Subject: Ducted-fan drone for our flight-control lab

Hello,

We run the automation lab at a university and need a small electric drone that takes off and lands vertically on the air from a ducted fan. Students will use it to try out attitude controllers indoors, in a netted cell at 10 to 30 °C. We will build three a year ourselves, and we'd like materials and bought parts to stay under €1,200 per craft.

It has to control roll, pitch and yaw separately, and go from neutral to a full steering command within 0.1 s. Full thrust should be at least 1.4 times the weight, so that a poor controller can still be caught. It carries no payload.

We already own the battery packs: six-cell lithium polymer, 22.2 V, 4 Ah, 43 × 41 × 147 mm, 560 g, with a T plug. For hover we budget 560 W and 7 minutes per flight, which leaves about a quarter of the charge. Changing a pack must need no tools.

The craft must weigh no more than 3.2 kg with its pack, which is what the net is rated for. On its shelf it has a circle 700 mm across and 650 mm of height, wires included.

People stand close by during set-up, so no blade may be reachable from the side. We want two separate ways to stop it, one on the craft and one by radio. Each must cut both lift and noise at once, even if the flight software has hung, and losing the radio link must stop it too.

Landings will be rough. It should take a level drop of 100 mm onto a hard floor, again and again, without damage.

Kind regards,
Head of the automation lab

The designer's answer:

**What has to be lifted, and by how much air**

The pack alone is 560 g. With drives, a duct and a frame I design for 2.4 kg, or 23.5 N. The energy budget is 560 W × 0.12 h = 67 Wh, out of 89 Wh in the pack.

The ideal power for a given thrust falls in proportion to the rotor's diameter. A 13-inch propeller trimmed to 316 mm runs in a 320 mm bore with a tip gap of about 2 mm. A 10-inch one would need 316/254 = 1.24 times the power, and 560 W would become about 700 W. That costs more than a minute of flight, so I take the large bore. With its rounded lip the duct is 372 mm across, which leaves room for wide feet inside the 700 mm circle.

One rotor would be simplest. At 8,500 rpm I expect about 23 N from it, which doesn't even lift 2.4 kg. It would also turn the craft with 0.48 N m. At 23 N the outflow's dynamic pressure is 23/(2 × 0.080 m²) = 143 Pa. Eight vanes of 126 × 56 mm at a mean radius of 0.1 m could then give about 0.8 N m, so more than half of the steering would go on holding the craft still. Two counter-rotating rotors cancel their torque and give an estimated 38 N together.

The two motors face each other with the propellers between them, 43 mm apart. The lower propeller is 27 mm above the exit edge and the upper one 70 mm. The duct is 108 mm high, so its wall covers both from the side.

Each motor is a bought 450 rpm/V outrunner, rated at 0.4 N m and 0.6 N m peak. Hover takes 0.29 N m at 2.4 kg and 0.35 N m at 2.8 kg. Full thrust takes 0.48 N m, which is for short bursts only. At 9.55/450 = 0.021 N m/A that is 23 A plus losses, within the motor's 30 A and the speed controller's 40 A. Two ball bearings in each motor take thrust and side load.

**Steering in the outflow**

Four servos below the duct turn four pairs of vanes, 90° apart. Opposite pairs give roll or pitch. All four swinging in one circular sense give yaw, helped by a difference in rotor speed. One vane per servo with the same area would have twice the chord and hang far lower, which means longer legs. Two vanes 42 mm apart, tied by cross bars, keep the chord at 56 mm.

At 38 N the dynamic pressure is 236 Pa. At a force coefficient of 1, a pair of 0.014 m² sees 3.3 N. If a stalled vane's force moves to mid-chord, it acts 16 mm behind the hinge and asks for 0.053 N m. A 13 g metal-geared servo is rated at 0.06 N m and stalls at 0.18. Travel is ±30°, limited only in software.

**Where the pack and electronics go**

Pods round the duct would put a single 560 g pack off the axis and need a counterweight. Under the vanes it would block the outflow and lengthen the legs. I put the pack on the axis above the intake, with most of the electronics in a bay below it. The floor is 100 mm across and shades (50/160)² = 10% of the bore.

Four truss arms, 6 mm thick, rise from the duct's lip to this floor and to a deck 96 mm above it. The boards stand between them. The flight controller hangs on four silicone dampers: 2 N/mm under 32 g gives 40 Hz, well below the 112 Hz of hover at 6,700 rpm and 2.4 kg.

The pack stands in a cage on the deck. A strap would be one more thing to forget, so four sponge pads grip it instead. Each is 70 × 8 mm and together they press with about 48 N. At a friction of 0.6 that holds 29 N, or 5 g, and the pack still pulls out by hand.

**Keeping the lower motor still**

The lower motor hangs in the middle of a 320 mm hole, and its whirl matters more than strength. Four struts cross the bore. Each is 8 mm wide over most of its length, to block little air, and up to 20 mm deep. They are printed solid. A 3 mm aluminium plate ties them together and carries the motor's heat away. I estimate the whirl at about 8,750 rpm, only 3% above top speed. A full pack can drive the rotors faster still, so a limit set in the speed controllers, which the students' code can't lift, holds them to 8,500 rpm. That is still too close: it misses the 20% that I want between top speed and whirl, which takes (10,200/8,750)² = 1.36 times the stiffness and some mass. Struts 11 mm wide would give 11/8 = 1.38 times in their middle, but their outer ends sit between the flange's screws and can't widen as much, and the duct's wall gives as well. How much each of them yields has to be worked out before the struts are redrawn. The first craft must be run through its whole speed range tied down.

A similar aluminium cross carries the upper motor under the printed floor. Motor screws are M3 × 6: they enter the base by 3 mm, and 4 mm would reach the limit before the windings.

**Making three a year**

A moulded composite duct would be light, but its mould would have to be paid for by three craft a year. The cost aim settles it: the structure is filament-printed, and only the motor plates, vane films and sponge pads are laser cut.

The ring is split into twelve pieces of 30°. Four stations each carry an arm, a strut and a leg, with two lighter segments between neighbours. All print standing on the exit edge, so the bore is an upright wall, and each hollow closes under a 45° roof. Skins are 0.9 mm, and 1.2 mm in the middle of the stations. A steel dowel and a dovetail key align every glued seam. The duct is PLA for stiffness, which indoor temperatures allow. Struts, arms and decks are PETG, which stands more heat near the motors and is tougher in a landing.

**Landing**

A drop of 100 mm at 2.8 kg brings 2.75 J. Rigid legs that gave 5 mm would load the frame with 105/5 = 21 times its weight on average. The legs are therefore the springs: nylon tube, 9 mm with a 2 mm wall, bent outward. I estimate 33 mm of travel and 55 MPa when dry (yield 80), and 56 mm and 41 MPa at room humidity (yield 45). The vanes' lowest point over their swing is 73 mm above the floor, so 17 mm remains. Each leg is drilled only near its top, and a cable tie holds it where the moment is greatest.

**Power, stops and wires**

The pack feeds a 60 A fuse, a power board and two fused, switched speed controllers. A rocker switch in the outside of the rear station and a radio-controlled switch lie in series in the gate circuit of three supply switches: one for each rotor, and one ahead of both, because a single switch that failed closed would keep its rotor running. The common one carries up to 55 A and then loses 55² × 0.75 mΩ = 2.3 W. The regulator is fed from ahead of it, for the radio stop needs its 5 V to close. Opening either cuts the supply of both rotors without the flight controller, and a lost link or broken lead does the same. The wires of the servos, the lower motor and the stop switch run along the arms and down a 6 × 14 mm way inside the duct wall, clear of the blade tips. The lower motor's plug passes through it.

**Building and servicing**

The ring is glued first, as two halves. The struts, hub plate and lower motor go in as one cross from the exit side. Each steering unit is then screwed through the duct into its strut, and the legs follow. The lower propeller goes on before the upper frame, which is built on the bench and lowered onto the duct. Sixteen screws release it again, once the wires' plugs and ties are undone. A bent leg comes off with one screw and a tie.

**Check against the request**

- Mass, 3.2 kg: met. The design figure is 2.4 kg. Adding up printed beads and all wires gives an estimate of 2.84 kg, so I judge flight by that.
- Hover, 560 W for 7 minutes: missed. At 2.84 kg I expect 720 W, and 67 Wh/720 W = 5.6 minutes. The target needs the 2.4 kg that I designed for. Losing 0.44 kg would take a new frame: would flights of 5.6 minutes do?
- Thrust, 1.4 times the weight: missed at 2.84 kg, with 38/27.9 = 1.36. At 2.4 kg it is 1.6. The 38 N is still to be measured. For 1.4 the craft may weigh 38/(1.4 × 9.81) = 2.77 kg, so the printed parts must lose at least 70 g plus whatever stiffer struts add, and another 73 g for each newton by which the measured thrust falls short.
- Separate roll, pitch and yaw: met by the vane layout; its authority is to be tested.
- Full command in 0.1 s: to be tested. 30° at the servo's 600°/s takes 0.05 s without air load.
- Shelf space: met, at about 632 mm over the toes and 570 mm to the top of the battery leads.
- Your packs, at 10 to 30 °C: the packs fit; the temperature is to be tested. The cage's 44 mm square takes the 43 × 41 mm pack either way round, and PLA softens only near 60 °C. How warm the lower motor makes its PETG struts isn't shown, and must be measured over a full flight's time, tied down, before release.
- Pack change without tools: met. The T plug parts by hand, and even at a friction of 1.4 the pads hold the pack with only 48 × 1.4 = 67 N.
- Blades guarded from the side: met. They can still be reached from above and below, and the craft has no thrust to spare for guards there. Four labels round the duct, one of them next to the stop switch, tell people to keep that switch off during set-up and to arm by radio, hands clear. Labels don't keep fingers out, so this hazard stays open: do you want guards there, for which the frame would have to lose their weight as well?
- Two stops and loss of link: to be tested. Each cuts the supply at once, without the flight software, but the rotors have no brake and run down by themselves, so lift and noise fade as they slow. The run-down must be timed; if it is too long to count as at once, the motors need a brake that works without the supply. Both stops act on the same supply switches, but each rotor has two of these in series, so one that fails closed can't keep it running.
- 100 mm drop: to be tested. The margin at room humidity is thin, and a higher drop or a landing on one leg can leave a leg bent. If repeated level drops bend or crack one, the tube needs a larger diameter, as a thicker wall alone would hardly lower the stress.
- €1,200: not costed. Printing without moulds, flat laser-cut plates and standard hobby drives serve it, but materials and bought parts must be priced before release.
- Three a year: met, as nothing needs tooling beyond a former for the legs.

Stiffer struts and lighter printed parts aren't in the model below yet, and both hold up its release; the flight time and the guards wait for your answers.

design.py (build123d, millimetres) builds the pieces and their assembly, and ends with product, the parts list, where each made piece names the folder of its shop programs. Its other words: bodies: what moves as one, the first standing still; joins: how the copies of a body hold; joints: a tree, each at 0 in the pose drawn; holds_by: the pair that keeps a setting, or hand, or load; cables: drawn only; order: each copy with the way it comes from, and how far; show: about six seconds of the product at work; yearly: how many are made in a year; spec: the ratings, loads, sizes and flows of such a product; drives: what moves each axis; balances: it walks, flies, swims or balances. Part 1 of 3:

FILE: design.py
"""Ducted-fan VTOL research drone: a printed ring duct, two counter-rotating rotors and four steering vane pairs."""

import math

from build123d import *


# Heights above the floor
EXIT_Z = 162  # exit edge of the duct
HUB_Z = 154  # underside of the lower motor's plate
HINGE_Z = 122  # vane hinges
FLOOR_Z = 271  # top of the avionics floor
BAY_H = 96
PLATE_T = 4  # floor, deck and the cage's foot
MOUNT_T = 3.04  # the aluminium plates that carry the two motors, 0.120 inch sheet
DECK_Z = FLOOR_Z + BAY_H
CAGE_Z = DECK_Z + PLATE_T
STATIONS = (0, 90, 180, 270)  # right, rear, left, front

# Fits and fasteners
PLAY = 0.3  # round a printed piece in its seat
GLUE_GAP = 0.2
LEAD_IN = 0.5
M3_HOLE, M2_HOLE = 3.4, 2.4
M3 = 3
CAP_HEAD = (5.5, 3, 2.5)  # ISO 4762 M3: diameter, height, key
PAN_HEADS = {2: (4, 1.6), 3: (5.6, 2.4)}  # ISO 7045 and ISO 7049: diameter, height
TAPPING_PILOT = 1.7
M3_INSERT, M2_INSERT, INSERT_L = 4, 3, 4  # heat-set inserts: their holes and their length
SCREW_Y = 10  # the screws of each station stand in pairs, this far to each side

# Duct; heights from its exit edge
BORE_R = 160
DUCT_H = 108
EXIT_T = 3.5
INLET_R, INLET_ANGLE = 40, 25
LIP_R, LIP_ANGLE = 9.5, 125
FLANK_R, FLANK_ANGLE = 260, 10
THROAT_H = DUCT_H - LIP_R - (INLET_R - LIP_R) * math.sin(math.radians(INLET_ANGLE))
CREST_R = BORE_R + INLET_R - (INLET_R - LIP_R) * math.cos(math.radians(INLET_ANGLE))
SHOULDER_ANGLE = 180 - INLET_ANGLE - LIP_ANGLE
OUTER_R = CREST_R + INLET_R - (INLET_R - LIP_R) * math.cos(math.radians(SHOULDER_ANGLE))
OUTER_H = DUCT_H - LIP_R - (INLET_R - LIP_R) * math.sin(math.radians(SHOULDER_ANGLE))
SEGMENT_ANGLE = 30
SKIN = 1.2  # skins and ribs of the hollow section where it carries an arm, a strut and a leg
LIGHT_SKIN = 0.9  # two beads: skins, end walls and ribs everywhere else
SKIN_ANGLE, LIGHT_SKIN_ANGLE = math.degrees(SKIN / BORE_R), math.degrees(LIGHT_SKIN / BORE_R)
KEY_L, KEY_W, KEY_WAIST, KEY_DEPTH, KEY_PROUD = 8, 4.6, 2.8, 40, 3  # dovetail key of each seam
DOWEL_L, DOWEL_R, DOWEL_Z, DOWEL_WALL = 12, 165, 11, 2.4  # lines the bore up at the foot of each seam
MARKER_W, TAPE_T = 12, 0.3
LABEL_W, LABEL_H, LABEL_Z = 60, 24, 60  # warning labels on the outer wall; the height of their middle
BRACKET_X, BRACKET_T, BRACKET_W, BRACKET_R = 166, 5, 38, 12
BRACKET_FOOT, BRACKET_TOP, BRACKET_BLEND = 95, 137, 18
BRACKET_SCREWS = (104, 124)
COUNTERBORE, LIP_SEAT_X = 6.6, 177  # the bracket's lower screws sit in the lip
STATION_SCREW = 11  # the screws through leg plate, duct and strut
STATION_RIB = 8.5  # degrees to each side
CHANNEL_X, CHANNEL_T, CHANNEL_W, CHANNEL_MOUTH = 164.2, 6, 14, 78  # cable way past the blade tips; a motor plug passes, and the rotors draw air up it
SEAT_RIM, SEAT_PROUD, SEAT_GAP = 2.5, 1.5, 0.1  # the rim that stops and clocks a strut's flange, and the flange's play in the bore

# Stop switch: a snap-in rocker 15 x 10.5 in the outside of the rear station
ROCKER_SWITCH_L = 15  # rim length, in front of the panel
ROCKER_SWITCH_W = 10.5  # rim width
ROCKER_SWITCH_RIM = 1.5  # rim thickness
ROCKER_SWITCH_CUT_L = 13.5  # cut-out length
ROCKER_SWITCH_CUT_W = 8.5  # cut-out width
ROCKER_SWITCH_PANEL_MIN = 0.8  # thinnest panel
ROCKER_SWITCH_PANEL_MAX = 2  # thickest panel
ROCKER_SWITCH_DEPTH = 10.5  # body depth behind the panel's front, without the tabs
ROCKER_SWITCH_TILT = 11  # tilt of the rocker to either side
ROCKER_SWITCH_TAB_W = 2.8  # width of the push-on tabs
ROCKER_SWITCH_TAB_L = 6  # length of the tabs
ROCKER_SWITCH_TABS = [[0, 0], [5, 0]]  # tabs' places, x and y
SWITCH_PANEL = 1.7  # four beads, which bridge the cut-out
SWITCH_DIP, SWITCH_PROUD = 6, 0.3  # degrees down the flank from the duct's widest line; its flat over the skin
SWITCH_RIB = 2  # degrees to each side

# Leg plate; heights from the duct's exit edge
LEG_PLATE_X, LEG_PLATE_T = 167, 7
LEG_PLATE_W, LEG_PLATE_HEAD, LEG_PLATE_R = 38, 44, 7
LEG_PLATE_TOP, LEG_PLATE_BOTTOM = 19, -40
HANGER_SCREW = -33
LEG_SCREW, LEG_CLAMP = STATION_SCREW, HANGER_SCREW  # the leg is drilled only where it hardly bends; a tie holds it at the plate's foot
CLAMP_W, CLAMP_T, CLAMP_HEAD, CLAMP_TURN, CLAMP_SINK = 3.6, 1.2, (4, 5.5, 5), 3, 2.8
STATION_SINK = 1.6

# Leg
# The legs are the landing springs. A level drop of 100 mm at 2.8 kg bends them by 33 mm and 55 MPa when dry (yield 80),
# and by 56 mm and 41 MPa at room humidity (yield 45); the vanes are 76 above the floor.
LEG_D, LEG_WALL = 9, 2
LEG_X, LEG_TOP = 177.5, 34
KNEE_R, KNEE_ANGLE = 140, 38
FOOT_R, FOOT_ANGLE = 65, 97
TOE_L = 12
WRAP_T, WRAP_W, WRAP_H, WRAP_END, WRAP_ANGLE = 0.5, 15, 13, 11, 21  # the wrap is trodden flat underneath
KNEE_DROP = (KNEE_R - FOOT_R) * math.sin(math.radians(KNEE_ANGLE)) + FOOT_R
SHIN_L = EXIT_Z + LEG_TOP - KNEE_DROP - LEG_D / 2 - WRAP_T
FOOT_X = LEG_X + KNEE_R - (KNEE_R - FOOT_R) * math.cos(math.radians(KNEE_ANGLE))

# Truss arm; heights from the avionics floor
ARM_T = 6
POST_IN, POST_OUT = 36, 52
FLANGE_T = 6
FLANGE_X = BRACKET_X - FLANGE_T
ARM_TIP_LOW, ARM_TIP_HIGH, ARM_HEEL = -10, 29, 58
TOP_CHORD, LOW_CHORD = 10.5, 13  # measured upright
WEB_X, WEB_W, WEB_LEAN = (79, 98), 11, 23
WINDOW_END = 154
PAD_T, PAD_IN, PAD_ANGLE, PAD_FLARE = 5, 30, 26, 64
PAD_SCREW_X = 38
FLOOR_R, DECK_R = 50, 51

# Lower strut and hub plate; heights from the plate's underside
STRUT_T = 8
STRUT_DEPTH = 17
TONGUE_DEPTH = 11  # the root is shallower, over the vanes' inner cross bar
STRUT_BEND, STRUT_RISE = 80, 18
STRUT_FLARE = (142, 6.5)  # where it starts, half its width at the end
STRUT_FLANGE, STRUT_FLANGE_R = (5.5, 32, 15), 5  # thickness, width, height; corners
STRUT_FLANGE_X = BORE_R - STRUT_FLANGE[0]
HUB_R, HUB_W, HUB_TONGUE = 35, 35, 14
HUB_PAD_IN, HUB_PAD_T, HUB_NOTCH_X, HUB_FLARE = 22, 8, 25.5, 50
HUB_SCREW = (28, 12)
PIVOT_POST_L, PIVOT_POST_W = 6, 8  # leaves the vane pair 1.5 of end play
PIN_D, PIN_L, PIN_X = 3, 14, 26.5  # inner pivot of each vane pair

# Vane pair; heights from its hinge
VANE_Y, VANE_T = 21, 6.4
VANE_NOSE, VANE_THICKEST, VANE_TAIL = 12, 5, -44
VANE_EDGES = (2, 1.2)  # leading, trailing
VANE_ROOT, VANE_ROOT_TAIL, VANE_TIP = 33, 64, 159
VANE_WINDOWS = ((39, 76), (79, 92), (95, 107), (110, 125), (134, 152))
VANE_TAIL_SPAR = 3
CROSS_BAR_T, PIVOT_LUG_R = 5.5, 5
VANE_TRIM, VANE_SWING = 6, 30
FILM_T, FILM_CHORD, FILM_LAP = 0.2, 48, 4  # the film starts flush behind a step of the nose spar, and is glued to the spar over the lap

# Micro servo, 13 g, with its double horn
SERVO_X = 146  # seat of its ears
SERVO_L, SERVO_W, SERVO_UP, SERVO_DOWN, SERVO_AXIS = 22.8, 12.2, 6.8, 15.9, 6.1
SERVO_EARS, SERVO_EAR_T, SERVO_PITCH, SERVO_EAR_HOLE = 32.3, 2.5, 27.8, 2.1
SERVO_COLLAR_D, SERVO_COLLAR_H, SPLINE_D, SPLINE_H = 11.6, 4, 4.8, 3
SERVO_MID = SERVO_L / 2 - SERVO_AXIS
SERVO_SCREWS = (SERVO_MID - SERVO_PITCH / 2, SERVO_MID + SERVO_PITCH / 2)
SERVO_LEAD = SERVO_DOWN - 4
HORN_TOP, HORN_T, HORN_L, HORN_W, HORN_SCREW_Y, HORN_POCKET = 15, 3, 30, 6, 11, 1.5
HORN_X = SERVO_X - HORN_TOP
HANGER_W, HANGER_LOW, HANGER_HIGH = 17.2, -13, 26
HANGER_FLANGE = (6, 30, 14)  # thickness, width, height
LEAD_SLOT = 4.6

# Outrunner 5010 and propeller
BELL_D, BELL_H, MOTOR_BASE_D, MOTOR_BASE_T = 57, 26, 49, 4
STATOR_D, STATOR_H, MOTOR_TUBE_D, MOTOR_BEARING_D = 50, 10, 20, 10
MOTOR_SEAT_D, MOTOR_H, MOTOR_SHAFT_D, MOTOR_SHAFT_L = 18, 29, 4, 5
MOTOR_CIRCLE, MOTOR_CLEAR, MOTOR_HOLE = 25, 12, 3.2  # four M3 on a 25 mm circle, in close holes
MOTOR_SCREW_L = 6  # a screw may enter the motor's base by 4 at most, for the windings lie behind it
MOUNT_R, MOUNT_W, MOUNT_FORK, MOUNT_FORK_X = 43, 30, 9, 19  # the upper motor's cross
MOUNT_RELIEF_AT, MOUNT_RELIEF_D = 28, 14  # in its inside corners, where the motor's leads pass
FLOOR_OPENING_R = 18  # lets the air at the cross
PROP_SCREW_X, PROP_THREAD_L = 6, 5  # two M3, 12 mm apart
TIP_GAP = 2
PROP_HUB_D, PROP_HUB_H, PROP_PITCH = 24, 6, 165
BLADE = ((8, 15, 4), (28, 23, 4.2), (50, 29, 3.6), (72, 31, 3), (94, 30, 2.6), (116, 27, 2.2), (138, 23, 1.8), (BORE_R - TIP_GAP - 0.2, 18, 1.4))  # radius, chord, thickness
LOWER_ROTOR_ANGLE, UPPER_ROTOR_ANGLE, LOWER_MOTOR_ANGLE = 22, 160, 45

# Deck, battery cage and battery
DECK_WINDOW_R, DECK_WINDOW_W, DECK_WINDOW_ANGLE = 37, 13, 16
CAGE_FOOT_R, CAGE_W, CAGE_WALL, CAGE_POST, CAGE_H = 47, 54, 5, 14, 100
COLLARS, COLLAR_H, CAGE_WINDOW_R = (44, 88), 8, 8
CELL_T, CELLS, PACK_W, PACK_L, PACK_CAP, PACK_DOME = 7.1, 6, 41, 136, 4, 7
PACK_Z = CAGE_Z + PLATE_T
# Four pads of EPDM sponge, 20 kPa at 25%, are squeezed by 30%, or by 14 and 46% if the pack goes in turned.
# Either way they press with 48 N in all: the pack holds to 5 g at a friction of 0.6, and pulls out with 67 N at 1.4.
GRIP_PAD, GRIP_RAMP, GRIP_PAD_Z, GRIP_SQUEEZE = (70, 5, 8), 8, 58, 1.5  # length, height, width
GRIP_SEATS = [half - GRIP_SQUEEZE + GRIP_PAD[1] for half in (CELLS * CELL_T / 2, PACK_W / 2)]

# Boards and their carrier
BOARD_W, BOARD_H, BOARD_T, BOARD_R = 56, 76, 1.6, 3
DAMPER_HOLES, DAMPER_NECK = (48, 68), 4  # flight controller
POWER_HOLES, POWER_HOLE_D = (48, 56), 3.2  # power board
# The flight controller, 32 g with its plugs, swings at 40 Hz on its four dampers; a sixth of the rotors' 110 Hz gets through.
DAMPER_D, DAMPER_L, DAMPER_FLANGE, DAMPER_BORE = 7.5, 6, (6.2, 1.2), 2.4
BOARD_Z = FLOOR_Z + BAY_H / 2
CARRIER_Y, CARRIER_T, CARRIER_RAIL = -6, 3, 9
CARRIER_BOSS, CARRIER_FOOT = (7.6, 4), (7, 11)  # diameter and height; length and height
TENON_X, TENON_W, TENON_L = 23, 6, 3
HEADER_WAYS, HEADER_PITCH, HEADER_HOLE, HEADER_BASE, PLUG_H = 3, 2.54, 1.2, 3.2, 12.8  # keyed header, 2.54 mm
HEADER_X = 22.5
HEADERS = {  # on the flight controller: x, y
    "5 V": (HEADER_X, 24), "right servo": (HEADER_X, 12), "rear servo": (HEADER_X, 0), "receiver": (HEADER_X, -12), "lower motor": (HEADER_X, -24),
    "front servo": (-HEADER_X, 24), "left servo": (-HEADER_X, 12), "upper motor": (-HEADER_X, 0), "sense": (-HEADER_X, -12),
}
SERIAL_AT, SERIAL_WAYS = (-12, 20), 4  # the serial port has a way more than the other headers, so that their plugs can't be swapped with its own
POWER_HEADERS = {"divider": (20, -12), "stop": (20, 0), "kill": (20, 12)}  # on the power board
SUPPLY_SWITCH_SIZE, SUPPLY_SWITCHES = (10, 12, 2.3), ((-19, 0), (-19, 15), (-19, -15))  # on the power board: the common one, the upper motor's, the lower motor's
POWER_PADS = {  # on the power board: plus, minus, hole
    "battery": ((-8.5, 0), (2.5, 0), 3.75), "upper motor": ((-8.5, 22), (2.5, 22), 2.15), "lower motor": ((-8.5, -22), (2.5, -22), 2.15), "regulator": ((14, 27), (9, 27), 1.15),
}

# Bought electrics
ESC_SIZE, ESC_R, ESC_SHIFT, ESC_TIE = (10, 36, 16), 44, 4, 9
ESC_ANGLES = (225, 45)  # upper motor's, lower motor's
ESC_SIGNAL, ESC_SUPPLY = -8, (15, 19)  # where its leads leave
MR30_W, MR30_T, MR30_PITCH, MR30_BODY, MR30_NOSE, MR30_SHELL = 13.4, 5.3, 3.5, 8, 6, 14  # keyed three-pole motor plug
FLOOR_MR30_AT, MOTOR_SLOT, PLUG_POST, PLUG_TIE_Z = (30, 3), (8, 15), (3, 10, 12), 7.5  # the upper motor's plug, over a slot and tied to a post
KILL_SIZE, KILL_Z = (16, 4, 22), 335  # on the rear arm's post
FUSE_SIZE, FUSE_AT = (3.1, 3.1, 10), (-2.8, 0, 0)  # in the adapter's sleeve, soldered to the plus blade
RECEIVER_SIZE, RECEIVER_Z = (22, 10, 28), 338
REGULATOR_SIZE, REGULATOR_Y, REGULATOR_Z, REGULATOR_BOSS = (43, 21, 1.6), -4, 84, 3
REGULATOR_SCREWS = ((-10, 8), (10, 8))
XT60_W, XT60_T, XT60_PITCH, XT60_BODY, XT60_NOSE, XT60_SHELL = 16, 8, 7.2, 6, 7, 14
XT60_TIE_Z, XT60_LEAN = 320, 33  # the plug pair on the front arm's post
T_PLUG_W, T_PLUG_L, T_PIN_L = 13, 9, 7
PLUG_GRIP = 0.015  # a side, of the sprung contacts
BATTERY_LEADS = ((8, 13, (2, 9, 546), (-9, 3, 566), (-20, 0, 557)), (-8, 13, (0, 16, 537), (3, 17, 555), (-7, 14, 562), (-19, 9, 549)))  # plus, minus: where each leaves the cap, and its loop
BALANCE_SLOT, BALANCE_PITCH = (6, -12), 2.5
ADAPTER_L, ADAPTER_COLLAR = 33, (8, 10)
JOINER_SIZE, JOINER_X = (26, 7.8, 2.8), 133  # plug and socket between servo lead and extension
USB_GRIP, USB_SHELL = (16, 8, 32), (12, 4.5, 12)  # USB-A
USB_NECK = (5.6, 12)
USB_SLEEVE_L, DECK_TIE_ANGLE, LEAD_TIE_ANGLE = 12, 225, 45
TIE_W, TIE_T, TIE_HEAD = 2.5, 1, (4.5, 3.2)
WRAP_TAPE_W, CHORD_TAPE_X, WEB_TAPE_Z = 15, 75, 30
ARM_TIES, STRUT_TIES, CHORD_TIE_X = (70, 109, 144), (52, 78), 131
POST_TIES = ((2, 26), (2, 53), (0, 24))  # station, height over the floor
SPARE_TIE, FOOT_TIE_ANGLE = (137, 5.5, 16.4), 12  # on the left strut: where, its middle over the hub, its height; beside the right foot's wrap

# Wire diameters
BATTERY_WIRE, MAIN_WIRE, SUPPLY_WIRE, PHASE_WIRE, THIN_WIRE, SIGNAL_LEAD, SERVO_WIRE, USB_CABLE = 4, 3.4, 2.8, 2.8, 1.5, 1.8, 1.1, 4

ON_FLOOR = (Align.CENTER, Align.CENTER, Align.MIN)
HANGING = (Align.CENTER, Align.CENTER, Align.MAX)
SIDES = (-1, 1)


def polar(r, angle):
    return r * math.cos(math.radians(angle)), r * math.sin(math.radians(angle))


def rounded_polygon(corners, radii):
    with BuildSketch() as outline:
        Polygon(*corners, align=None)
        for corner, radius in zip(corners, radii):
            if radius:
                fillet(outline.vertices().sort_by_distance((*corner, 0))[0], radius)
    return outline.sketch


# Duct


def duct_section():
    """Straight bore, round inlet lip, and an outer wall that draws in toward the exit."""
    with BuildSketch() as section:
        with BuildLine():
            bore = Line((BORE_R, 0), (BORE_R, THROAT_H))
            inlet = JernArc(bore @ 1, bore % 1, INLET_R, -INLET_ANGLE)
            lip = JernArc(inlet @ 1, inlet % 1, LIP_R, -LIP_ANGLE)
            shoulder = JernArc(lip @ 1, lip % 1, INLET_R, -SHOULDER_ANGLE)
            flank = JernArc(shoulder @ 1, shoulder % 1, FLANK_R, -FLANK_ANGLE)
            tail = TangentArc(flank @ 1, (BORE_R + EXIT_T, 0), tangent=flank % 1)
            Line(tail @ 1, bore @ 0)
        make_face()
    return section.sketch


def cavity(start, end, skin, floor=6, peak=DUCT_H - 2 * SKIN):
    """The room between the skins from one angle to another, under a 45 degree roof."""
    inner, outer = CREST_R - 20, CREST_R + 20
    with BuildPart() as room:
        with BuildSketch(radial_plane(start)):
            add(duct_section())
            offset(amount=-skin, kind=Kind.INTERSECTION)
            Polygon((inner, floor), (outer, floor), (outer, peak - 20), (CREST_R, peak), (inner, peak - 20), align=None, mode=Mode.INTERSECT)
        revolve(axis=Axis.Z, revolution_arc=end - start)
    return room.part


def key_section(gap=0):
    end, waist, half = KEY_W / 2 + gap, KEY_WAIST / 2 + gap, KEY_L / 2 + gap
    with BuildSketch() as section:
        flank = [(end, -half), (end, 1 - half), (waist, 0), (end, half - 1), (end, half)]
        Polygon(*flank, *[(-x, -y) for x, y in flank], align=None)
    return section.sketch


def radial_plane(angle):
    return Plane.XZ.rotated((0, 0, angle))


def dowel_place(angle):
    """The middle of a seam's dowel; z runs square to the seam."""
    return Rot(0, 0, angle) * Pos(DOWEL_R, 0, DOWEL_Z) * Rot(90, 0, 0)


def end_cavity(side, start):
    """The room from an angle to the end wall of a segment, less a post round the key slot and a block round the dowel."""
    reach, foot = KEY_L / 2 + 1.6, DUCT_H - KEY_DEPTH - 2
    with BuildPart() as room:
        add(cavity(*sorted((side * start, side * (SEGMENT_ANGLE / 2 - LIGHT_SKIN_ANGLE))), LIGHT_SKIN))
        with BuildSketch(Plane.YZ.rotated((0, 0, side * SEGMENT_ANGLE / 2)).offset(CREST_R)):
            Polygon((0, foot - reach), (reach, foot), (reach, DUCT_H), (-reach, DUCT_H), (-reach, foot), align=None)
        extrude(amount=KEY_W / 2 + 1.6, both=True, mode=Mode.SUBTRACT)
        with Locations(dowel_place(side * SEGMENT_ANGLE / 2) * Pos(0, PIN_D / 2 + DOWEL_WALL)):
            Box(2 * LIP_R, 2 * DOWEL_Z, DOWEL_L + 2 * DOWEL_WALL, align=(Align.CENTER, Align.MAX, Align.CENTER), mode=Mode.SUBTRACT)
    return room.part


def duct_blank():
    """One twelfth of the ring, with half a key slot and a dowel hole in each end."""
    with BuildPart() as blank:
        with BuildSketch(radial_plane(-SEGMENT_ANGLE / 2)):
            add(duct_section())
        revolve(axis=Axis.Z, revolution_arc=SEGMENT_ANGLE)
        with BuildSketch(Plane.XY.offset(DUCT_H - KEY_DEPTH)):
            with PolarLocations(CREST_R, 2, -SEGMENT_ANGLE / 2, SEGMENT_ANGLE, endpoint=True):
                add(key_section(GLUE_GAP))
        extrude(amount=KEY_DEPTH + 1, mode=Mode.SUBTRACT)
        with Locations(*[dowel_place(side * SEGMENT_ANGLE / 2) for side in SIDES]):
            Cylinder((PIN_D + GLUE_GAP) / 2, DOWEL_L + 2 * PLAY, mode=Mode.SUBTRACT)
    return blank.part


def make_duct_segment():
    with BuildPart() as segment:
        add(duct_blank())
        for side in SIDES:  # a rib stays in the middle
            add(end_cavity(side, LIGHT_SKIN_ANGLE / 2), mode=Mode.SUBTRACT)
    return segment.part


def bracket_outline(foot_radius):
    half = BRACKET_W / 2
    corners = [(-half, BRACKET_FOOT), (half, BRACKET_FOOT), (half, BRACKET_TOP), (-half, BRACKET_TOP)]
    return rounded_polygon(corners, (foot_radius, foot_radius, BRACKET_R, BRACKET_R))


def strut_seat():
    """A rim on the bore, open toward the exit: the strut's flange slides up between its sides and stops under its 45 degree top."""
    side, top = STRUT_FLANGE[1] / 2 + GLUE_GAP, STATION_SCREW + STRUT_FLANGE[2] / 2
    outline = lambda half, high, radius: rounded_polygon([(-half, 0), (half, 0), (half, high), (-half, high)], (0, 0, radius, radius))
    with BuildPart() as mouth:
        with BuildSketch(Plane.YZ.offset(STRUT_FLANGE_X)):
            add(outline(side, top + GLUE_GAP, STRUT_FLANGE_R))
            Polygon((-side - 2 * LEAD_IN, 0), (side + 2 * LEAD_IN, 0), (side, 4 * LEAD_IN), (-side, 4 * LEAD_IN), align=None)
        extrude(amount=2 * STRUT_FLANGE[0])
        Cone(BORE_R - SEAT_PROUD + top, BORE_R - SEAT_PROUD - top, 2 * top, align=ON_FLOOR, mode=Mode.INTERSECT)
    with BuildPart() as seat:
        with BuildSketch(Plane.YZ.offset(STRUT_FLANGE_X)):
            add(outline(side + SEAT_RIM, top + SEAT_RIM, STRUT_FLANGE_R + SEAT_RIM))
        extrude(amount=2 * STRUT_FLANGE[0])
        Cylinder(BORE_R + SKIN / 2, DUCT_H, mode=Mode.INTERSECT)
        Cylinder(BORE_R - SEAT_PROUD, DUCT_H, mode=Mode.SUBTRACT)
        add(mouth.part, mode=Mode.SUBTRACT)
    return seat.part


def station_body(*rooms):
    """The segment that carries an arm, a strut and a leg; its middle is hollow between each pair of angles."""
    with BuildPart() as station:
        add(duct_blank())
        for side in SIDES:
            add(end_cavity(side, STATION_RIB), mode=Mode.SUBTRACT)
        for start, end in rooms:  # solid under the bracket and round the leg
            add(cavity(start, end, SKIN, LEG_TOP + 2, BRACKET_FOOT - 4), mode=Mode.SUBTRACT)
        add(strut_seat())
        with BuildSketch(Plane.YZ.offset(BRACKET_X)):
            add(bracket_outline(0))
        extrude(amount=BRACKET_T)
        with BuildSketch(Plane.XZ):  # its back sweeps out into the lip
            back, start = BRACKET_X + BRACKET_T, BRACKET_SCREWS[1] - 4
            with BuildLine():
                blend = JernArc((back, start), (0, -1), BRACKET_BLEND, 55)
                Polyline(blend @ 1, ((blend @ 1).X, DUCT_H - LIP_R), (back, DUCT_H - LIP_R), blend @ 0)
            make_face()
        extrude(amount=BRACKET_W / 2, both=True)
        with Locations((BRACKET_X, 0, BRACKET_FOOT - PLAY)):  # seat of the arm's flange
            Box(20, BRACKET_W + 2 * PLAY, DUCT_H, align=(Align.MAX, Align.CENTER, Align.MIN), mode=Mode.SUBTRACT)
        with BuildSketch(Plane.XZ):  # seat of the leg plate
            top = LEG_PLATE_TOP + PLAY
            Polygon((LEG_PLATE_X, -1), (LEG_PLATE_X + 20, -1), (LEG_PLATE_X + 20, top + 20), (LEG_PLATE_X, top), align=None)
        extrude(amount=LEG_PLATE_HEAD / 2 + PLAY, both=True, mode=Mode.SUBTRACT)
        with Locations((LEG_X, 0, 0)):  # socket of the leg
            Cylinder(LEG_D / 2 + PLAY, LEG_TOP, align=ON_FLOOR, mode=Mode.SUBTRACT)
        with Locations((CHANNEL_X + SKIN / 2, 0, LEG_TOP)):  # walls of the cable way
            Box(CHANNEL_T + 2 * SKIN, CHANNEL_W + 2 * SKIN, BRACKET_FOOT - LEG_TOP - 4, align=ON_FLOOR)
        with BuildSketch(Plane.XZ):  # the cable way, and its mouth into the bore
            inner, outer, mouth = CHANNEL_X - CHANNEL_T / 2, CHANNEL_X + CHANNEL_T / 2, BORE_R - CHANNEL_T
            Polygon((inner, 0), (outer, 0), (outer, BRACKET_FOOT - CHANNEL_T / 2), (CHANNEL_X, BRACKET_FOOT), (mouth, BRACKET_FOOT), (mouth, CHANNEL_MOUTH), (inner, CHANNEL_MOUTH), align=None)
        extrude(amount=CHANNEL_W / 2, both=True, mode=Mode.SUBTRACT)
        with BuildSketch(Plane.YZ.offset(CHANNEL_X)):  # its outer wall starts over a 45 degree gable
            Polygon((-CHANNEL_W / 2, LEG_PLATE_TOP + PLAY), (CHANNEL_W / 2, LEG_PLATE_TOP + PLAY), (0, LEG_PLATE_TOP + PLAY + CHANNEL_W / 2), align=None)
        extrude(amount=LEG_X - CHANNEL_X, mode=Mode.SUBTRACT)
        with BuildSketch(Plane.YZ.offset(BORE_R - 5)):
            with Locations(*[(side * SCREW_Y, z) for side in SIDES for z in (STATION_SCREW, *BRACKET_SCREWS)]):
                Circle(M3_HOLE / 2)
        extrude(amount=35, mode=Mode.SUBTRACT)
        with BuildSketch(Plane.YZ.offset(LIP_SEAT_X)):
            with Locations(*[(side * SCREW_Y, BRACKET_SCREWS[0]) for side in SIDES]):
                Circle(COUNTERBORE / 2)
        extrude(amount=20, mode=Mode.SUBTRACT)
    return station.part


def make_duct_station():
    return station_body((SKIN_ANGLE - STATION_RIB, STATION_RIB - SKIN_ANGLE))


SWITCH_SEAT = Pos(OUTER_R - FLANK_R, 0, OUTER_H) * Rot(0, SWITCH_DIP, 0) * Plane((FLANK_R + SWITCH_PROUD, 0, 0), x_dir=(0, 0, 1), z_dir=(1, 0, 0)).location


def make_switch_station():
    """The rear station: the stop switch snaps into its outer skin, with the duct's wall between the hand and the blades."""
    with BuildPart() as station:
        add(station_body((SKIN_ANGLE - STATION_RIB, -SWITCH_RIB), (SWITCH_RIB, STATION_RIB - SKIN_ANGLE)))
        with BuildSketch(Plane(SWITCH_SEAT).offset(-SKIN)):
            RectangleRounded(ROCKER_SWITCH_L + 4, ROCKER_SWITCH_W + 4, 3)
        extrude(amount=SKIN, taper=45)
        with Locations(SWITCH_SEAT):  # on into the cable way
            Box(ROCKER_SWITCH_CUT_L, ROCKER_SWITCH_CUT_W, OUTER_R - CHANNEL_X, align=HANGING, mode=Mode.SUBTRACT)
        with Locations((OUTER_R, 0, math.ceil(SWITCH_SEAT.position.Z + ROCKER_SWITCH_CUT_L / 2))):  # a level lintel, bridged in one layer
            Box(ROCKER_SWITCH_DEPTH, ROCKER_SWITCH_CUT_W, ROCKER_SWITCH_CUT_L / 2, align=HANGING, mode=Mode.SUBTRACT)
        with BuildSketch(Plane(SWITCH_SEAT).offset(-SWITCH_PANEL)):  # room for its snap wedges, under a 45 degree gable
            end, half = ROCKER_SWITCH_CUT_L / 2 + 1, ROCKER_SWITCH_CUT_W / 2
            Polygon((-end, -half), (end, -half), (end + half, 0), (end, half), (-end, half), align=None)
        extrude(amount=CHANNEL_X + SWITCH_PANEL - OUTER_R, mode=Mode.SUBTRACT)
    return station.part


def make_seam_key():
    with BuildPart() as key:
        with BuildSketch():
            add(key_section())
        extrude(amount=KEY_DEPTH + KEY_PROUD)
        ends = key.edges().filter_by(Axis.X)
        chamfer(ends.group_by(Axis.Z)[-1], 2)
        chamfer(key.edges().filter_by(Axis.X).group_by(Axis.Z)[0], LEAD_IN)
    return key.part


def make_marker_tape():
    """A patch of tape over the lip and the head of a key."""
    half = math.degrees(MARKER_W / 2 / CREST_R)
    with BuildPart() as tape:
        with BuildSketch(radial_plane(-half)):
            add(duct_section())
            offset(amount=TAPE_T)
            add(duct_section(), mode=Mode.SUBTRACT)
            with Locations((CREST_R, DUCT_H)):
                Rectangle(MARKER_W, MARKER_W, mode=Mode.INTERSECT)
        revolve(axis=Axis.Z, revolution_arc=2 * half)
        with Locations((CREST_R, 0, DUCT_H)):
            Box(KEY_W + 2 * TAPE_T, KEY_L + 2 * TAPE_T, KEY_PROUD + TAPE_T, align=ON_FLOOR)
            Box(KEY_W, KEY_L, 2 * KEY_PROUD, mode=Mode.SUBTRACT)
    return tape.part


def make_warning_label():
    """A printed film on the outer wall, below the duct's widest line."""
    half = math.degrees(LABEL_W / 2 / OUTER_R)
    with BuildPart() as label:
        with BuildSketch(radial_plane(-half)):
            add(duct_section())
            offset(amount=TAPE_T)
            add(duct_section(), mode=Mode.SUBTRACT)
            with Locations((OUTER_R, LABEL_Z)):
                Rectangle(2 * LIP_R, LABEL_H, mode=Mode.INTERSECT)
        revolve(axis=Axis.Z, revolution_arc=2 * half)
    return label.part


# Legs


def clamp_outline(grow=0):
    """The inside of the tie that runs round the leg and through its plate; the origin is the leg's axis."""
    half, back = LEG_D / 2 + grow, LEG_PLATE_X - LEG_X + CLAMP_SINK - grow
    with BuildSketch() as outline:
        Circle(half)
        add(rounded_polygon([(0, half), (back, half), (back, -half), (0, -half)], (0, CLAMP_TURN + grow, CLAMP_TURN + grow, 0)))
    return outline.sketch


def make_leg_plate():
    head, body = LEG_PLATE_HEAD / 2, LEG_PLATE_W / 2
    tuck = LEG_PLATE_T - 1.5
    top = LEG_PLATE_TOP + tuck
    with BuildPart() as plate:
        with BuildSketch(Plane.YZ):
            add(rounded_polygon([(-body, LEG_PLATE_BOTTOM), (body, LEG_PLATE_BOTTOM), (body, top), (-body, top)], (LEG_PLATE_R, LEG_PLATE_R, 0, 0)))
            add(rounded_polygon([(-head, 4), (head, 4), (head, top), (-head, top)], (2.5, 2.5, 0, 0)))
        extrude(amount=LEG_PLATE_T)
        with BuildSketch(Plane.XZ):  # the top tucks under the duct's skin
            Polygon((0, LEG_PLATE_TOP), (tuck, top), (0, top), align=None)
        extrude(amount=head, both=True, mode=Mode.SUBTRACT)
        with Locations((LEG_X - LEG_PLATE_X, 0, 0)):  # saddle of the leg
            Cylinder(LEG_D / 2, 3 * LEG_PLATE_W, mode=Mode.SUBTRACT)
            with Locations((0, 0, LEG_PLATE_BOTTOM)):  # its lead-in
                Cone(LEG_D / 2 + LEAD_IN, LEG_D / 2, 2 * LEAD_IN, align=ON_FLOOR, mode=Mode.SUBTRACT)
        with BuildSketch(Plane.YZ):
            with Locations(*[(side * SCREW_Y, z) for side in SIDES for z in (STATION_SCREW, HANGER_SCREW)]):
                Circle(M3_HOLE / 2)
            with Locations((0, LEG_SCREW)):
                Circle(M2_HOLE / 2)
        extrude(amount=LEG_PLATE_T, mode=Mode.SUBTRACT)
        with BuildSketch(Plane.YZ):
            with Locations((0, LEG_SCREW)):
                Circle(M2_INSERT / 2)
        extrude(amount=INSERT_L, mode=Mode.SUBTRACT)
        with BuildSketch(Plane.XY.offset(LEG_CLAMP)):  # the tie's way: a curved tunnel behind the saddle, which leads its tip out again
            with Locations((LEG_X - LEG_PLATE_X, 0)):
                add(clamp_outline(CLAMP_T + 2 * PLAY))
                add(clamp_outline(), mode=Mode.SUBTRACT)
        extrude(amount=CLAMP_W / 2 + PLAY, both=True, mode=Mode.SUBTRACT)
        with BuildSketch(Plane.YZ.offset(LEG_PLATE_T)):
            with Locations(*[(side * SCREW_Y, STATION_SCREW) for side in SIDES]):
                Circle(COUNTERBORE / 2)
        extrude(amount=-STATION_SINK, mode=Mode.SUBTRACT)
    return plate.part


def make_leg():
    with BuildPart() as leg:
        with BuildLine(Plane.XZ) as path:
            Line((0, 0), (0, -SHIN_L))
            knee = CenterArc((KNEE_R, -SHIN_L), KNEE_R, 180, KNEE_ANGLE)
            foot = CenterArc((FOOT_X - LEG_X, FOOT_R - KNEE_DROP - SHIN_L), FOOT_R, 180 + KNEE_ANGLE, FOOT_ANGLE)
            Line(foot @ 1, foot @ 1 + (foot % 1) * TOE_L)
        with BuildSketch():
            Circle(LEG_D / 2)
            Circle(LEG_D / 2 - LEG_WALL, mode=Mode.SUBTRACT)
        sweep(path=path.wire())
        with BuildSketch(Plane.YZ):
            with Locations((0, LEG_SCREW - LEG_TOP)):
                Circle(M2_HOLE / 2)
        extrude(amount=LEG_D, both=True, mode=Mode.SUBTRACT)
    return leg.part


def make_foot_wrap():
    """Tape wound thick round the foot, thinner toward its ends; the origin is the centre of the foot's bend."""
    across = lambda angle: Plane.YZ.rotated((0, angle, 0))
    with BuildPart() as wrap:
        for angle, width, height in ((-1, WRAP_END, WRAP_END), (-0.4, WRAP_W, WRAP_H), (0.4, WRAP_W, WRAP_H), (1, WRAP_END, WRAP_END)):
            with BuildSketch(across(angle * WRAP_ANGLE / 2)):
                with Locations((0, height / 2 - FOOT_R - LEG_D / 2 - WRAP_T)):
                    Ellipse(width / 2, height / 2)
        loft()
        with BuildSketch(across(WRAP_ANGLE)):
            with Locations((0, -FOOT_R)):
                Circle(LEG_D / 2 + 0.02)
        revolve(axis=Axis((0, 0, 0), (0, -1, 0)), revolution_arc=2 * WRAP_ANGLE, mode=Mode.SUBTRACT)
    return wrap.part


# Upper frame


def arm_top(x):
    return BAY_H + (x - DECK_R) * (ARM_TIP_HIGH - BAY_H) / (FLANGE_X - DECK_R)


def arm_bottom(x):
    return (x - ARM_HEEL) * ARM_TIP_LOW / (FLANGE_X - ARM_HEEL)


ARM_SLOPE = math.degrees(math.atan2(BAY_H - ARM_TIP_HIGH, FLANGE_X - DECK_R))
PAD_SCREWS = [(PAD_SCREW_X, side * SCREW_Y) for side in SIDES]


def pad_outline(radius, flare=None):
    """The sector by which an arm meets the floor or the deck."""
    with BuildSketch() as pad:
        Circle(radius)
        inner = PAD_IN * math.tan(math.radians(PAD_ANGLE))
        Polygon((PAD_IN, -inner), (2 * PAD_IN, -2 * inner), (2 * PAD_IN, 2 * inner), (PAD_IN, inner), align=None, mode=Mode.INTERSECT)
        if flare:
            x, y = polar(radius - 0.5, PAD_ANGLE - 4)
            Polygon((x, -y), (flare, -ARM_T / 2), (flare, ARM_T / 2), (x, y), align=None)
    return pad.sketch


def make_arm():
    low = lambda x: (x, arm_bottom(x) + LOW_CHORD)
    high = lambda x: (x, arm_top(x) - TOP_CHORD)
    flange = Plane((FLANGE_X, 0, EXIT_Z - FLOOR_Z), x_dir=(0, 1, 0), z_dir=(1, 0, 0))
    flange_screws = [(side * SCREW_Y, z) for side in SIDES for z in BRACKET_SCREWS]
    with BuildPart() as arm:
        with BuildSketch(Plane.XZ):
            Polygon((POST_IN, 0), (ARM_HEEL, 0), (FLANGE_X, ARM_TIP_LOW), (FLANGE_X, ARM_TIP_HIGH), (DECK_R, BAY_H), (POST_IN, BAY_H), align=None)
            add(rounded_polygon([low(POST_OUT), low(WEB_X[0]), high(WEB_X[1]), high(POST_OUT)], (10, 14, 22, 10)), mode=Mode.SUBTRACT)
            add(rounded_polygon([low(WEB_X[0] + WEB_W), low(WINDOW_END), high(WINDOW_END), high(WEB_X[1] + WEB_W - 2)], (8, 3, 5, 22)), mode=Mode.SUBTRACT)
        extrude(amount=ARM_T / 2, both=True)
        with BuildSketch():
            add(pad_outline(FLOOR_R, PAD_FLARE))
        extrude(amount=PAD_T)
        with BuildSketch(Plane.XY.offset(BAY_H)):
            add(pad_outline(DECK_R))
        extrude(amount=-PAD_T)
        with BuildSketch(flange):
            add(bracket_outline(4))
        extrude(amount=FLANGE_T)
        chamfer(arm.faces().sort_by(Axis.X)[-1].edges(), LEAD_IN)
        with BuildSketch(flange):
            with Locations(*flange_screws):
                Circle(M3_HOLE / 2)
        extrude(amount=FLANGE_T, mode=Mode.SUBTRACT)
        with BuildSketch(flange):  # the screws draw these inserts against a shoulder
            with Locations(*flange_screws):
                Circle(M3_INSERT / 2)
        extrude(amount=INSERT_L, mode=Mode.SUBTRACT)
        with BuildSketch():
            with Locations(*PAD_SCREWS):
                Circle(M3_INSERT / 2)
        extrude(amount=BAY_H, mode=Mode.SUBTRACT)
    return arm.part


CARRIER_SCREWS = [(side * TENON_X, 0) for side in SIDES]


def deck_holes():
    """The arms' screws, and the board carrier's tenons and screws."""
    with BuildSketch() as holes:
        with PolarLocations(0, len(STATIONS)):
            with Locations(*PAD_SCREWS):
                Circle(M3_HOLE / 2)
        with Locations(*[(side * TENON_X, CARRIER_Y) for side in SIDES]):
            Rectangle(TENON_W + PLAY, CARRIER_T + PLAY)
        with Locations(*CARRIER_SCREWS):
            Circle(M3_HOLE / 2)
    return holes.sketch


def motor_holes(angle):
    with BuildSketch() as holes:
        Circle(MOTOR_CLEAR / 2)
        with PolarLocations(MOTOR_CIRCLE / 2, 4, angle):
            Circle(MOTOR_HOLE / 2)
    return holes.sketch


def make_motor_mount():
    """An aluminium cross under the floor: the upper motor is screwed to metal, and its heat goes to the inflow."""
    with BuildPart() as mount:
        with BuildSketch() as outline:
            Rectangle(2 * MOUNT_R, MOUNT_W)
            Rectangle(MOUNT_W, 2 * MOUNT_R)
            with PolarLocations(MOUNT_FORK_X, len(STATIONS)):
                Rectangle(MOUNT_R, MOUNT_FORK, align=(Align.MIN, Align.CENTER), mode=Mode.SUBTRACT)
            with PolarLocations(MOUNT_RELIEF_AT, len(STATIONS), ESC_ANGLES[0]):  # no lead bears on an edge, whichever way round the cross goes on
                Circle(MOUNT_RELIEF_D / 2, mode=Mode.SUBTRACT)
            fillet(outline.vertices(), 2)
            add(motor_holes(0), mode=Mode.SUBTRACT)
            with PolarLocations(0, len(STATIONS)):
                with Locations(*PAD_SCREWS):
                    Circle(M3_HOLE / 2, mode=Mode.SUBTRACT)
        extrude(amount=MOUNT_T)
    return mount.part


def make_avionics_floor():
    """Carries the upper motor's cross underneath; raised sectors locate the four arms."""
    with BuildSketch() as seat:
        add(pad_outline(FLOOR_R + 2))
        offset(amount=PLAY, kind=Kind.INTERSECTION)
    plug_back = Rot(0, 0, ESC_ANGLES[0]) * Pos(FLOOR_MR30_AT[0] + MR30_T / 2, FLOOR_MR30_AT[1])
    with BuildPart() as floor:
        Cylinder(FLOOR_R, PLATE_T, align=HANGING)
        with BuildSketch():
            Circle(FLOOR_R)
            Circle(PAD_IN + 4, mode=Mode.SUBTRACT)
            with PolarLocations(0, len(STATIONS)):
                add(seat.sketch, mode=Mode.SUBTRACT)
        extrude(amount=PAD_T)
        with BuildSketch():
            add(deck_holes())
            Circle(FLOOR_OPENING_R)
            with Locations(plug_back):
                RectangleRounded(*MOTOR_SLOT, 0.5, align=(Align.MAX, Align.CENTER))
            with PolarLocations(0, 2, ESC_ANGLES[1]):  # the speed controllers' ties
                with Locations((ESC_R - ESC_SIZE[0] / 2 - TIE_T / 2, ESC_TIE)):
                    Rectangle(TIE_T + 1, TIE_W + 1)
        extrude(amount=2 * PAD_T, both=True, mode=Mode.SUBTRACT)
        with Locations(plug_back):
            Box(*PLUG_POST, align=(Align.MIN, Align.CENTER, Align.MIN))
    return floor.part


def make_upper_deck():
    with BuildPart() as deck:
        with BuildSketch():
            Circle(DECK_R)
            Circle(MOTOR_CLEAR, mode=Mode.SUBTRACT)  # saves weight
            add(deck_holes(), mode=Mode.SUBTRACT)
            with PolarLocations(0, len(STATIONS), 45):  # cable windows
                SlotArc(Edge.make_circle(DECK_WINDOW_R, start_angle=-DECK_WINDOW_ANGLE / 2, end_angle=DECK_WINDOW_ANGLE / 2), DECK_WINDOW_W, mode=Mode.SUBTRACT)
        extrude(amount=PLATE_T)
        for face in (0, -1):  # no sharp edge bears on a cable
            plate = deck.faces().sort_by(Axis.Z)[face]
            windows = plate.inner_wires().filter_by(lambda wire: wire.length > math.pi * DECK_WINDOW_W)
            chamfer([edge for wire in (plate.outer_wire(), *windows) for edge in wire.edges()], LEAD_IN)
    return deck.part


def make_board_carrier():
    """Stands between floor and deck on four tenons and is screwed to both; dampers on one face, the power board's bosses on the other."""
    with BuildPart() as carrier:
        with BuildSketch():
            Rectangle(BOARD_W, BAY_H)
            with Locations(*[(side * TENON_X, 0) for side in SIDES]):
                RectangleRounded(TENON_W, BAY_H + 2 * TENON_L, 1)
            RectangleRounded(BOARD_W - 2 * CARRIER_RAIL, BOARD_H - 10, 6, mode=Mode.SUBTRACT)
            with Locations(*[(0, side * BAY_H / 2) for side in SIDES]):
                RectangleRounded(BOARD_W - 22, 14, 4, mode=Mode.SUBTRACT)
            with GridLocations(*DAMPER_HOLES, 2, 2):
                Circle(DAMPER_NECK / 2, mode=Mode.SUBTRACT)
        extrude(amount=CARRIER_T)
        with BuildSketch():  # a damper's neck is as long as a board is thick
            with GridLocations(*DAMPER_HOLES, 2, 2):
                Circle(DAMPER_FLANGE[0] / 2 + GLUE_GAP / 2)
        extrude(amount=CARRIER_T - BOARD_T, mode=Mode.SUBTRACT)
        with BuildSketch():
            with GridLocations(*POWER_HOLES, 2, 2):
                Circle(CARRIER_BOSS[0] / 2)
                Circle(M3_INSERT / 2, mode=Mode.SUBTRACT)
        extrude(amount=-CARRIER_BOSS[1])
        with BuildSketch():
            with GridLocations(*POWER_HOLES, 2, 2):
                Circle(M3_INSERT / 2)
        extrude(amount=CARRIER_T, mode=Mode.SUBTRACT)
        with GridLocations(2 * TENON_X, BAY_H - CARRIER_FOOT[0], 2, 2):
            Box(BOARD_W - 2 * TENON_X, CARRIER_FOOT[0], CARRIER_FOOT[1] - CARRIER_T + 1, align=HANGING)
        with BuildSketch(Plane.XZ):
            with Locations(*[(x, CARRIER_Y + CARRIER_T / 2 - y) for x, y in CARRIER_SCREWS]):
                Circle(M3_INSERT / 2)
        extrude(amount=BAY_H / 2, both=True, mode=Mode.SUBTRACT)
    return carrier.part

def make_battery_cage():
    half, post = CAGE_W / 2, CAGE_POST / 2
    rim = COLLARS[1] + COLLAR_H
    with BuildSketch() as windows:  # one wall's openings, on both sides of its post
        for low, high in ((PLATE_T, COLLARS[0]), (COLLARS[0] + COLLAR_H, COLLARS[1])):
            with Locations(*[(side * (post + half), (low + high) / 2) for side in SIDES]):
                RectangleRounded(CAGE_W, high - low, CAGE_WINDOW_R)
        for side in SIDES:
            with Locations((side * (post + half - 1), CAGE_H)):
                RectangleRounded(CAGE_W, 2 * (CAGE_H - rim), 3)
    with BuildSketch() as gaps:  # between the feet, over the deck's windows
        with PolarLocations(0, len(STATIONS), 45):
            add(rounded_polygon([(half - 1, -9), (CAGE_FOOT_R + 2, -17), (CAGE_FOOT_R + 2, 17), (half - 1, 9)], (5, 0, 0, 5)))
    with BuildPart() as cage:
        with BuildSketch(Plane.XY.offset(PLATE_T)):
            Rectangle(CAGE_W, CAGE_W)
            Rectangle(CAGE_W - 2 * CAGE_WALL, CAGE_W - 2 * CAGE_WALL, mode=Mode.SUBTRACT)
        extrude(amount=CAGE_H - PLATE_T)
        chamfer(cage.faces().sort_by(Axis.Z)[-1].inner_wires()[0].edges(), 1)
        for angle in STATIONS:
            with BuildSketch(radial_plane(angle).offset(half + 1)):
                add(windows.sketch)
            extrude(amount=-CAGE_WALL - 2.5, mode=Mode.SUBTRACT)
        for angle, seat in zip(STATIONS, GRIP_SEATS):  # recesses of the grip pads
            with Locations(Pos(0, 0, GRIP_PAD_Z) * Rot(0, 0, angle)):
                Box(2 * seat, GRIP_PAD[2] + 2 * PLAY, GRIP_PAD[0] + 2 * PLAY, mode=Mode.SUBTRACT)
        extrude(gaps.sketch, amount=PLATE_T + CAGE_WINDOW_R, mode=Mode.SUBTRACT)  # the posts' roots end flush with the feet
        with BuildSketch() as foot:  # four feet
            Circle(CAGE_FOOT_R)
            add(gaps.sketch, mode=Mode.SUBTRACT)
            fillet(foot.vertices().filter_by(lambda v: math.hypot(v.X, v.Y) > CAGE_FOOT_R - 1 and min(abs(v.X), abs(v.Y)) > 1), 3)
            Circle(MOTOR_CLEAR, mode=Mode.SUBTRACT)
            with PolarLocations(0, len(STATIONS)):
                with Locations(*PAD_SCREWS):
                    Circle(M3_HOLE / 2, mode=Mode.SUBTRACT)
        extrude(amount=PLATE_T)
        with Locations(*CARRIER_SCREWS):  # room for the heads of the board carrier's screws
            Cylinder(COUNTERBORE / 2, PAN_HEADS[M3][1] + GLUE_GAP, align=ON_FLOOR, mode=Mode.SUBTRACT)
        bosses = [(REGULATOR_Y + y, REGULATOR_Z + z) for y, z in REGULATOR_SCREWS]
        with BuildSketch(Plane.YZ.offset(half)):  # the regulator's bosses
            with Locations(*bosses):
                Circle(3)
        extrude(amount=REGULATOR_BOSS)
        with BuildSketch(Plane.YZ.offset(half + REGULATOR_BOSS)):
            with Locations(*bosses):
                Circle(TAPPING_PILOT / 2)
        extrude(amount=-REGULATOR_BOSS - CAGE_WALL + 1, mode=Mode.SUBTRACT)
    return cage.part


def make_grip_pad():
    """The ramp at its top leads the pack in."""
    end, high, wide = GRIP_PAD[0] / 2, *GRIP_PAD[1:]
    with BuildPart() as pad:
        with BuildSketch():
            Polygon((-end, 0), (end, 0), (end, high - 2 * GRIP_SQUEEZE), (end - GRIP_RAMP, high), (-end, high), align=None)
        extrude(amount=wide)
    return pad.part


# Lower cross

HUB_SCREWS = [(HUB_SCREW[0], side * HUB_SCREW[1]) for side in SIDES]


def make_hub_plate():
    """Aluminium: the lower motor is screwed to metal, which ties the four struts stiffly together and sheds its heat."""
    with BuildPart() as plate:
        with BuildSketch() as outline:
            Rectangle(2 * HUB_R, HUB_W)
            Rectangle(HUB_W, 2 * HUB_R)
            fillet(outline.vertices(), 3)
            with PolarLocations(HUB_NOTCH_X - PLAY, len(STATIONS)):
                RectangleRounded(HUB_R, HUB_TONGUE + 2 * PLAY, 1.5, align=(Align.MIN, Align.CENTER), mode=Mode.SUBTRACT)
            fillet(outline.vertices().filter_by(lambda v: max(abs(v.X), abs(v.Y)) > HUB_R - PLAY and min(abs(v.X), abs(v.Y)) < HUB_TONGUE), 1)
            add(motor_holes(LOWER_MOTOR_ANGLE), mode=Mode.SUBTRACT)
            with PolarLocations(0, len(STATIONS)):
                with Locations(*HUB_SCREWS):
                    Circle(M3_HOLE / 2, mode=Mode.SUBTRACT)
        extrude(amount=MOUNT_T)
    return plate.part


def make_strut():
    screw_z, hinge = EXIT_Z + STATION_SCREW - HUB_Z, HINGE_Z - HUB_Z
    flange_screws = [(side * SCREW_Y, screw_z) for side in SIDES]
    with BuildPart() as strut:
        with BuildSketch(Plane.XZ):
            with BuildLine():
                top = TangentArc((STRUT_BEND, MOUNT_T), (STRUT_FLANGE_X + 1, MOUNT_T + STRUT_RISE), tangent=(1, 0))
                bottom = TangentArc((STRUT_BEND, -STRUT_DEPTH), (STRUT_FLANGE_X + 1, screw_z - STRUT_FLANGE[2] / 2), tangent=(1, 0))
                Line(top @ 1, bottom @ 1)
                Polyline(top @ 0, (HUB_NOTCH_X, MOUNT_T), (HUB_NOTCH_X, -TONGUE_DEPTH), (HUB_FLARE, -STRUT_DEPTH), bottom @ 0)
            make_face()
        extrude(amount=STRUT_FLARE[1], both=True)
        with BuildSketch():  # the beam widens toward its flange
            half, end = STRUT_T / 2, STRUT_FLANGE_X + 1
            Polygon((0, -half), (STRUT_FLARE[0], -half), (end, -STRUT_FLARE[1]), (end, STRUT_FLARE[1]), (STRUT_FLARE[0], half), (0, half), align=None)
        extrude(amount=DUCT_H, both=True, mode=Mode.INTERSECT)
        with BuildSketch(Plane.XY.offset(-TONGUE_DEPTH)):  # the tongue that lies in the hub plate's notch
            tongue = HUB_TONGUE / 2
            corners = [(HUB_NOTCH_X, -tongue), (HUB_R, -tongue), (HUB_FLARE, -STRUT_T / 2), (HUB_FLARE, STRUT_T / 2), (HUB_R, tongue), (HUB_NOTCH_X, tongue)]
            add(rounded_polygon(corners, (1.5, 0, 0, 0, 0, 1.5)))
        extrude(amount=TONGUE_DEPTH + MOUNT_T)
        with BuildSketch():
            with Locations(((HUB_PAD_IN + HUB_R) / 2, 0)):
                RectangleRounded(HUB_R - HUB_PAD_IN, HUB_W, 3)
            with Locations(*HUB_SCREWS):
                Circle(M3_INSERT / 2, mode=Mode.SUBTRACT)
        extrude(amount=-HUB_PAD_T)
        with BuildSketch(Plane.YZ.offset(HUB_NOTCH_X)):  # post of the vanes' inner pivot
            with Locations((0, (hinge - PIVOT_POST_W / 2) / 2)):
                SlotOverall(PIVOT_POST_W / 2 - hinge, PIVOT_POST_W, rotation=90)
        extrude(amount=PIVOT_POST_L)
        with BuildSketch(Plane.YZ.offset(PIN_X)):
            with Locations((0, hinge)):
                Circle((PIN_D + GLUE_GAP) / 2)
        extrude(amount=PIVOT_POST_L, mode=Mode.SUBTRACT)
        with BuildSketch(Plane.YZ.offset(STRUT_FLANGE_X)):
            with Locations((0, screw_z)):
                RectangleRounded(*STRUT_FLANGE[1:], STRUT_FLANGE_R)
            with Locations(*flange_screws):
                Circle(M3_HOLE / 2, mode=Mode.SUBTRACT)
        extrude(amount=STRUT_FLANGE[0] + 1)
        with BuildSketch(Plane.YZ.offset(STRUT_FLANGE_X)):  # the screws draw these inserts against a shoulder
            with Locations(*flange_screws):
                Circle(M3_INSERT / 2)
        extrude(amount=INSERT_L, mode=Mode.SUBTRACT)
        with BuildSketch(radial_plane(-SEGMENT_ANGLE / 2)):  # the flange lies in the bore; its chamfer leads it in and stops in the seat
            face, crown = BORE_R - SEAT_GAP, screw_z + STRUT_FLANGE[2] / 2
            Polygon((face, 0), (face + LIP_R, 0), (face + LIP_R, crown + LEAD_IN), (BORE_R - SEAT_PROUD - LEAD_IN, crown + LEAD_IN), (face, crown - SEAT_PROUD + SEAT_GAP), align=None)
        revolve(axis=Axis.Z, revolution_arc=SEGMENT_ANGLE, mode=Mode.SUBTRACT)
    return strut.part


# Vanes


def vane_root(z):
    return VANE_ROOT + (VANE_THICKEST - z) * (VANE_ROOT_TAIL - VANE_ROOT) / (VANE_THICKEST - VANE_TAIL)


def make_vane_pair():
    """Two ribbed vanes and their two cross bars; x runs along the hinge."""
    nose, flank, tail = VANE_EDGES[0] / 2, VANE_T / 2 - FILM_T, VANE_EDGES[1] / 2
    lintel, sill = VANE_THICKEST - FILM_LAP, VANE_TAIL + VANE_TAIL_SPAR
    root_rib = lambda z: vane_root(z) + VANE_WINDOWS[0][0] - VANE_ROOT
    bar_x = HORN_X + HORN_POCKET - CROSS_BAR_T
    with BuildSketch() as section:
        with BuildLine():
            for side in SIDES:
                TangentArc((side * VANE_T / 2, VANE_THICKEST), (side * nose, VANE_NOSE), tangent=(0, 1))
            Line((-nose, VANE_NOSE), (nose, VANE_NOSE))
            Polyline((-VANE_T / 2, VANE_THICKEST), (-flank, VANE_THICKEST), (-tail, VANE_TAIL), (tail, VANE_TAIL), (flank, VANE_THICKEST), (VANE_T / 2, VANE_THICKEST))
        make_face()
    with BuildPart() as pair:
        with BuildSketch(Plane.YZ.offset(VANE_ROOT)):
            with Locations(*[(side * VANE_Y, 0) for side in SIDES]):
                add(section.sketch)
        extrude(amount=VANE_TIP - VANE_ROOT)
        with BuildSketch(Plane.XZ):  # the raked root clears the next pair; windows between the ribs
            Polygon((VANE_ROOT, VANE_THICKEST), (VANE_ROOT, VANE_TAIL), (VANE_ROOT_TAIL, VANE_TAIL), align=None)
            for start, end in VANE_WINDOWS:
                Polygon((max(start, root_rib(lintel)), lintel), (max(start, root_rib(sill)), sill), (end, sill), (end, lintel), align=None)
        extrude(amount=2 * VANE_Y, both=True, mode=Mode.SUBTRACT)
        with BuildSketch(Plane.YZ.offset(VANE_ROOT)):  # inner cross bar with the pivot lug
            with Locations((0, (VANE_NOSE + VANE_THICKEST) / 2)):
                Rectangle(2 * VANE_Y, VANE_NOSE - VANE_THICKEST)
            Rectangle(2 * PIVOT_LUG_R, VANE_NOSE, align=(Align.CENTER, Align.MIN))
            Circle(PIVOT_LUG_R)
            Circle(M3_HOLE / 2, mode=Mode.SUBTRACT)
        extrude(amount=CROSS_BAR_T)
        with BuildSketch(Plane.YZ.offset(bar_x)):  # outer cross bar with the horn's seat
            with Locations((0, (VANE_NOSE + VANE_THICKEST) / 2)):
                Rectangle(2 * VANE_Y, VANE_NOSE - VANE_THICKEST)
            with Locations((0, 1.5)):
                RectangleRounded(HORN_L + 4, 3 * PIVOT_LUG_R, 4)
            Circle(SPLINE_D / 2, mode=Mode.SUBTRACT)
            with Locations(*[(side * HORN_SCREW_Y, 0) for side in SIDES]):
                Circle(M2_HOLE / 2, mode=Mode.SUBTRACT)
        extrude(amount=CROSS_BAR_T)
        with BuildSketch(Plane.YZ.offset(HORN_X)):
            SlotOverall(HORN_L + 2 * GLUE_GAP, HORN_W + 2 * GLUE_GAP)
            Circle(SPLINE_D / 2 + 1.2 + GLUE_GAP)
        extrude(amount=HORN_POCKET, mode=Mode.SUBTRACT)
    return pair.part


FILM_OUTLINE = [(0, 0), (vane_root(VANE_THICKEST - FILM_CHORD) - VANE_ROOT, -FILM_CHORD), (VANE_TIP - VANE_ROOT, -FILM_CHORD), (VANE_TIP - VANE_ROOT, 0)]


def make_vane_skin():
    with BuildPart() as skin:
        with BuildSketch():
            Polygon(*FILM_OUTLINE, align=None)
        extrude(amount=FILM_T)
    return skin.part
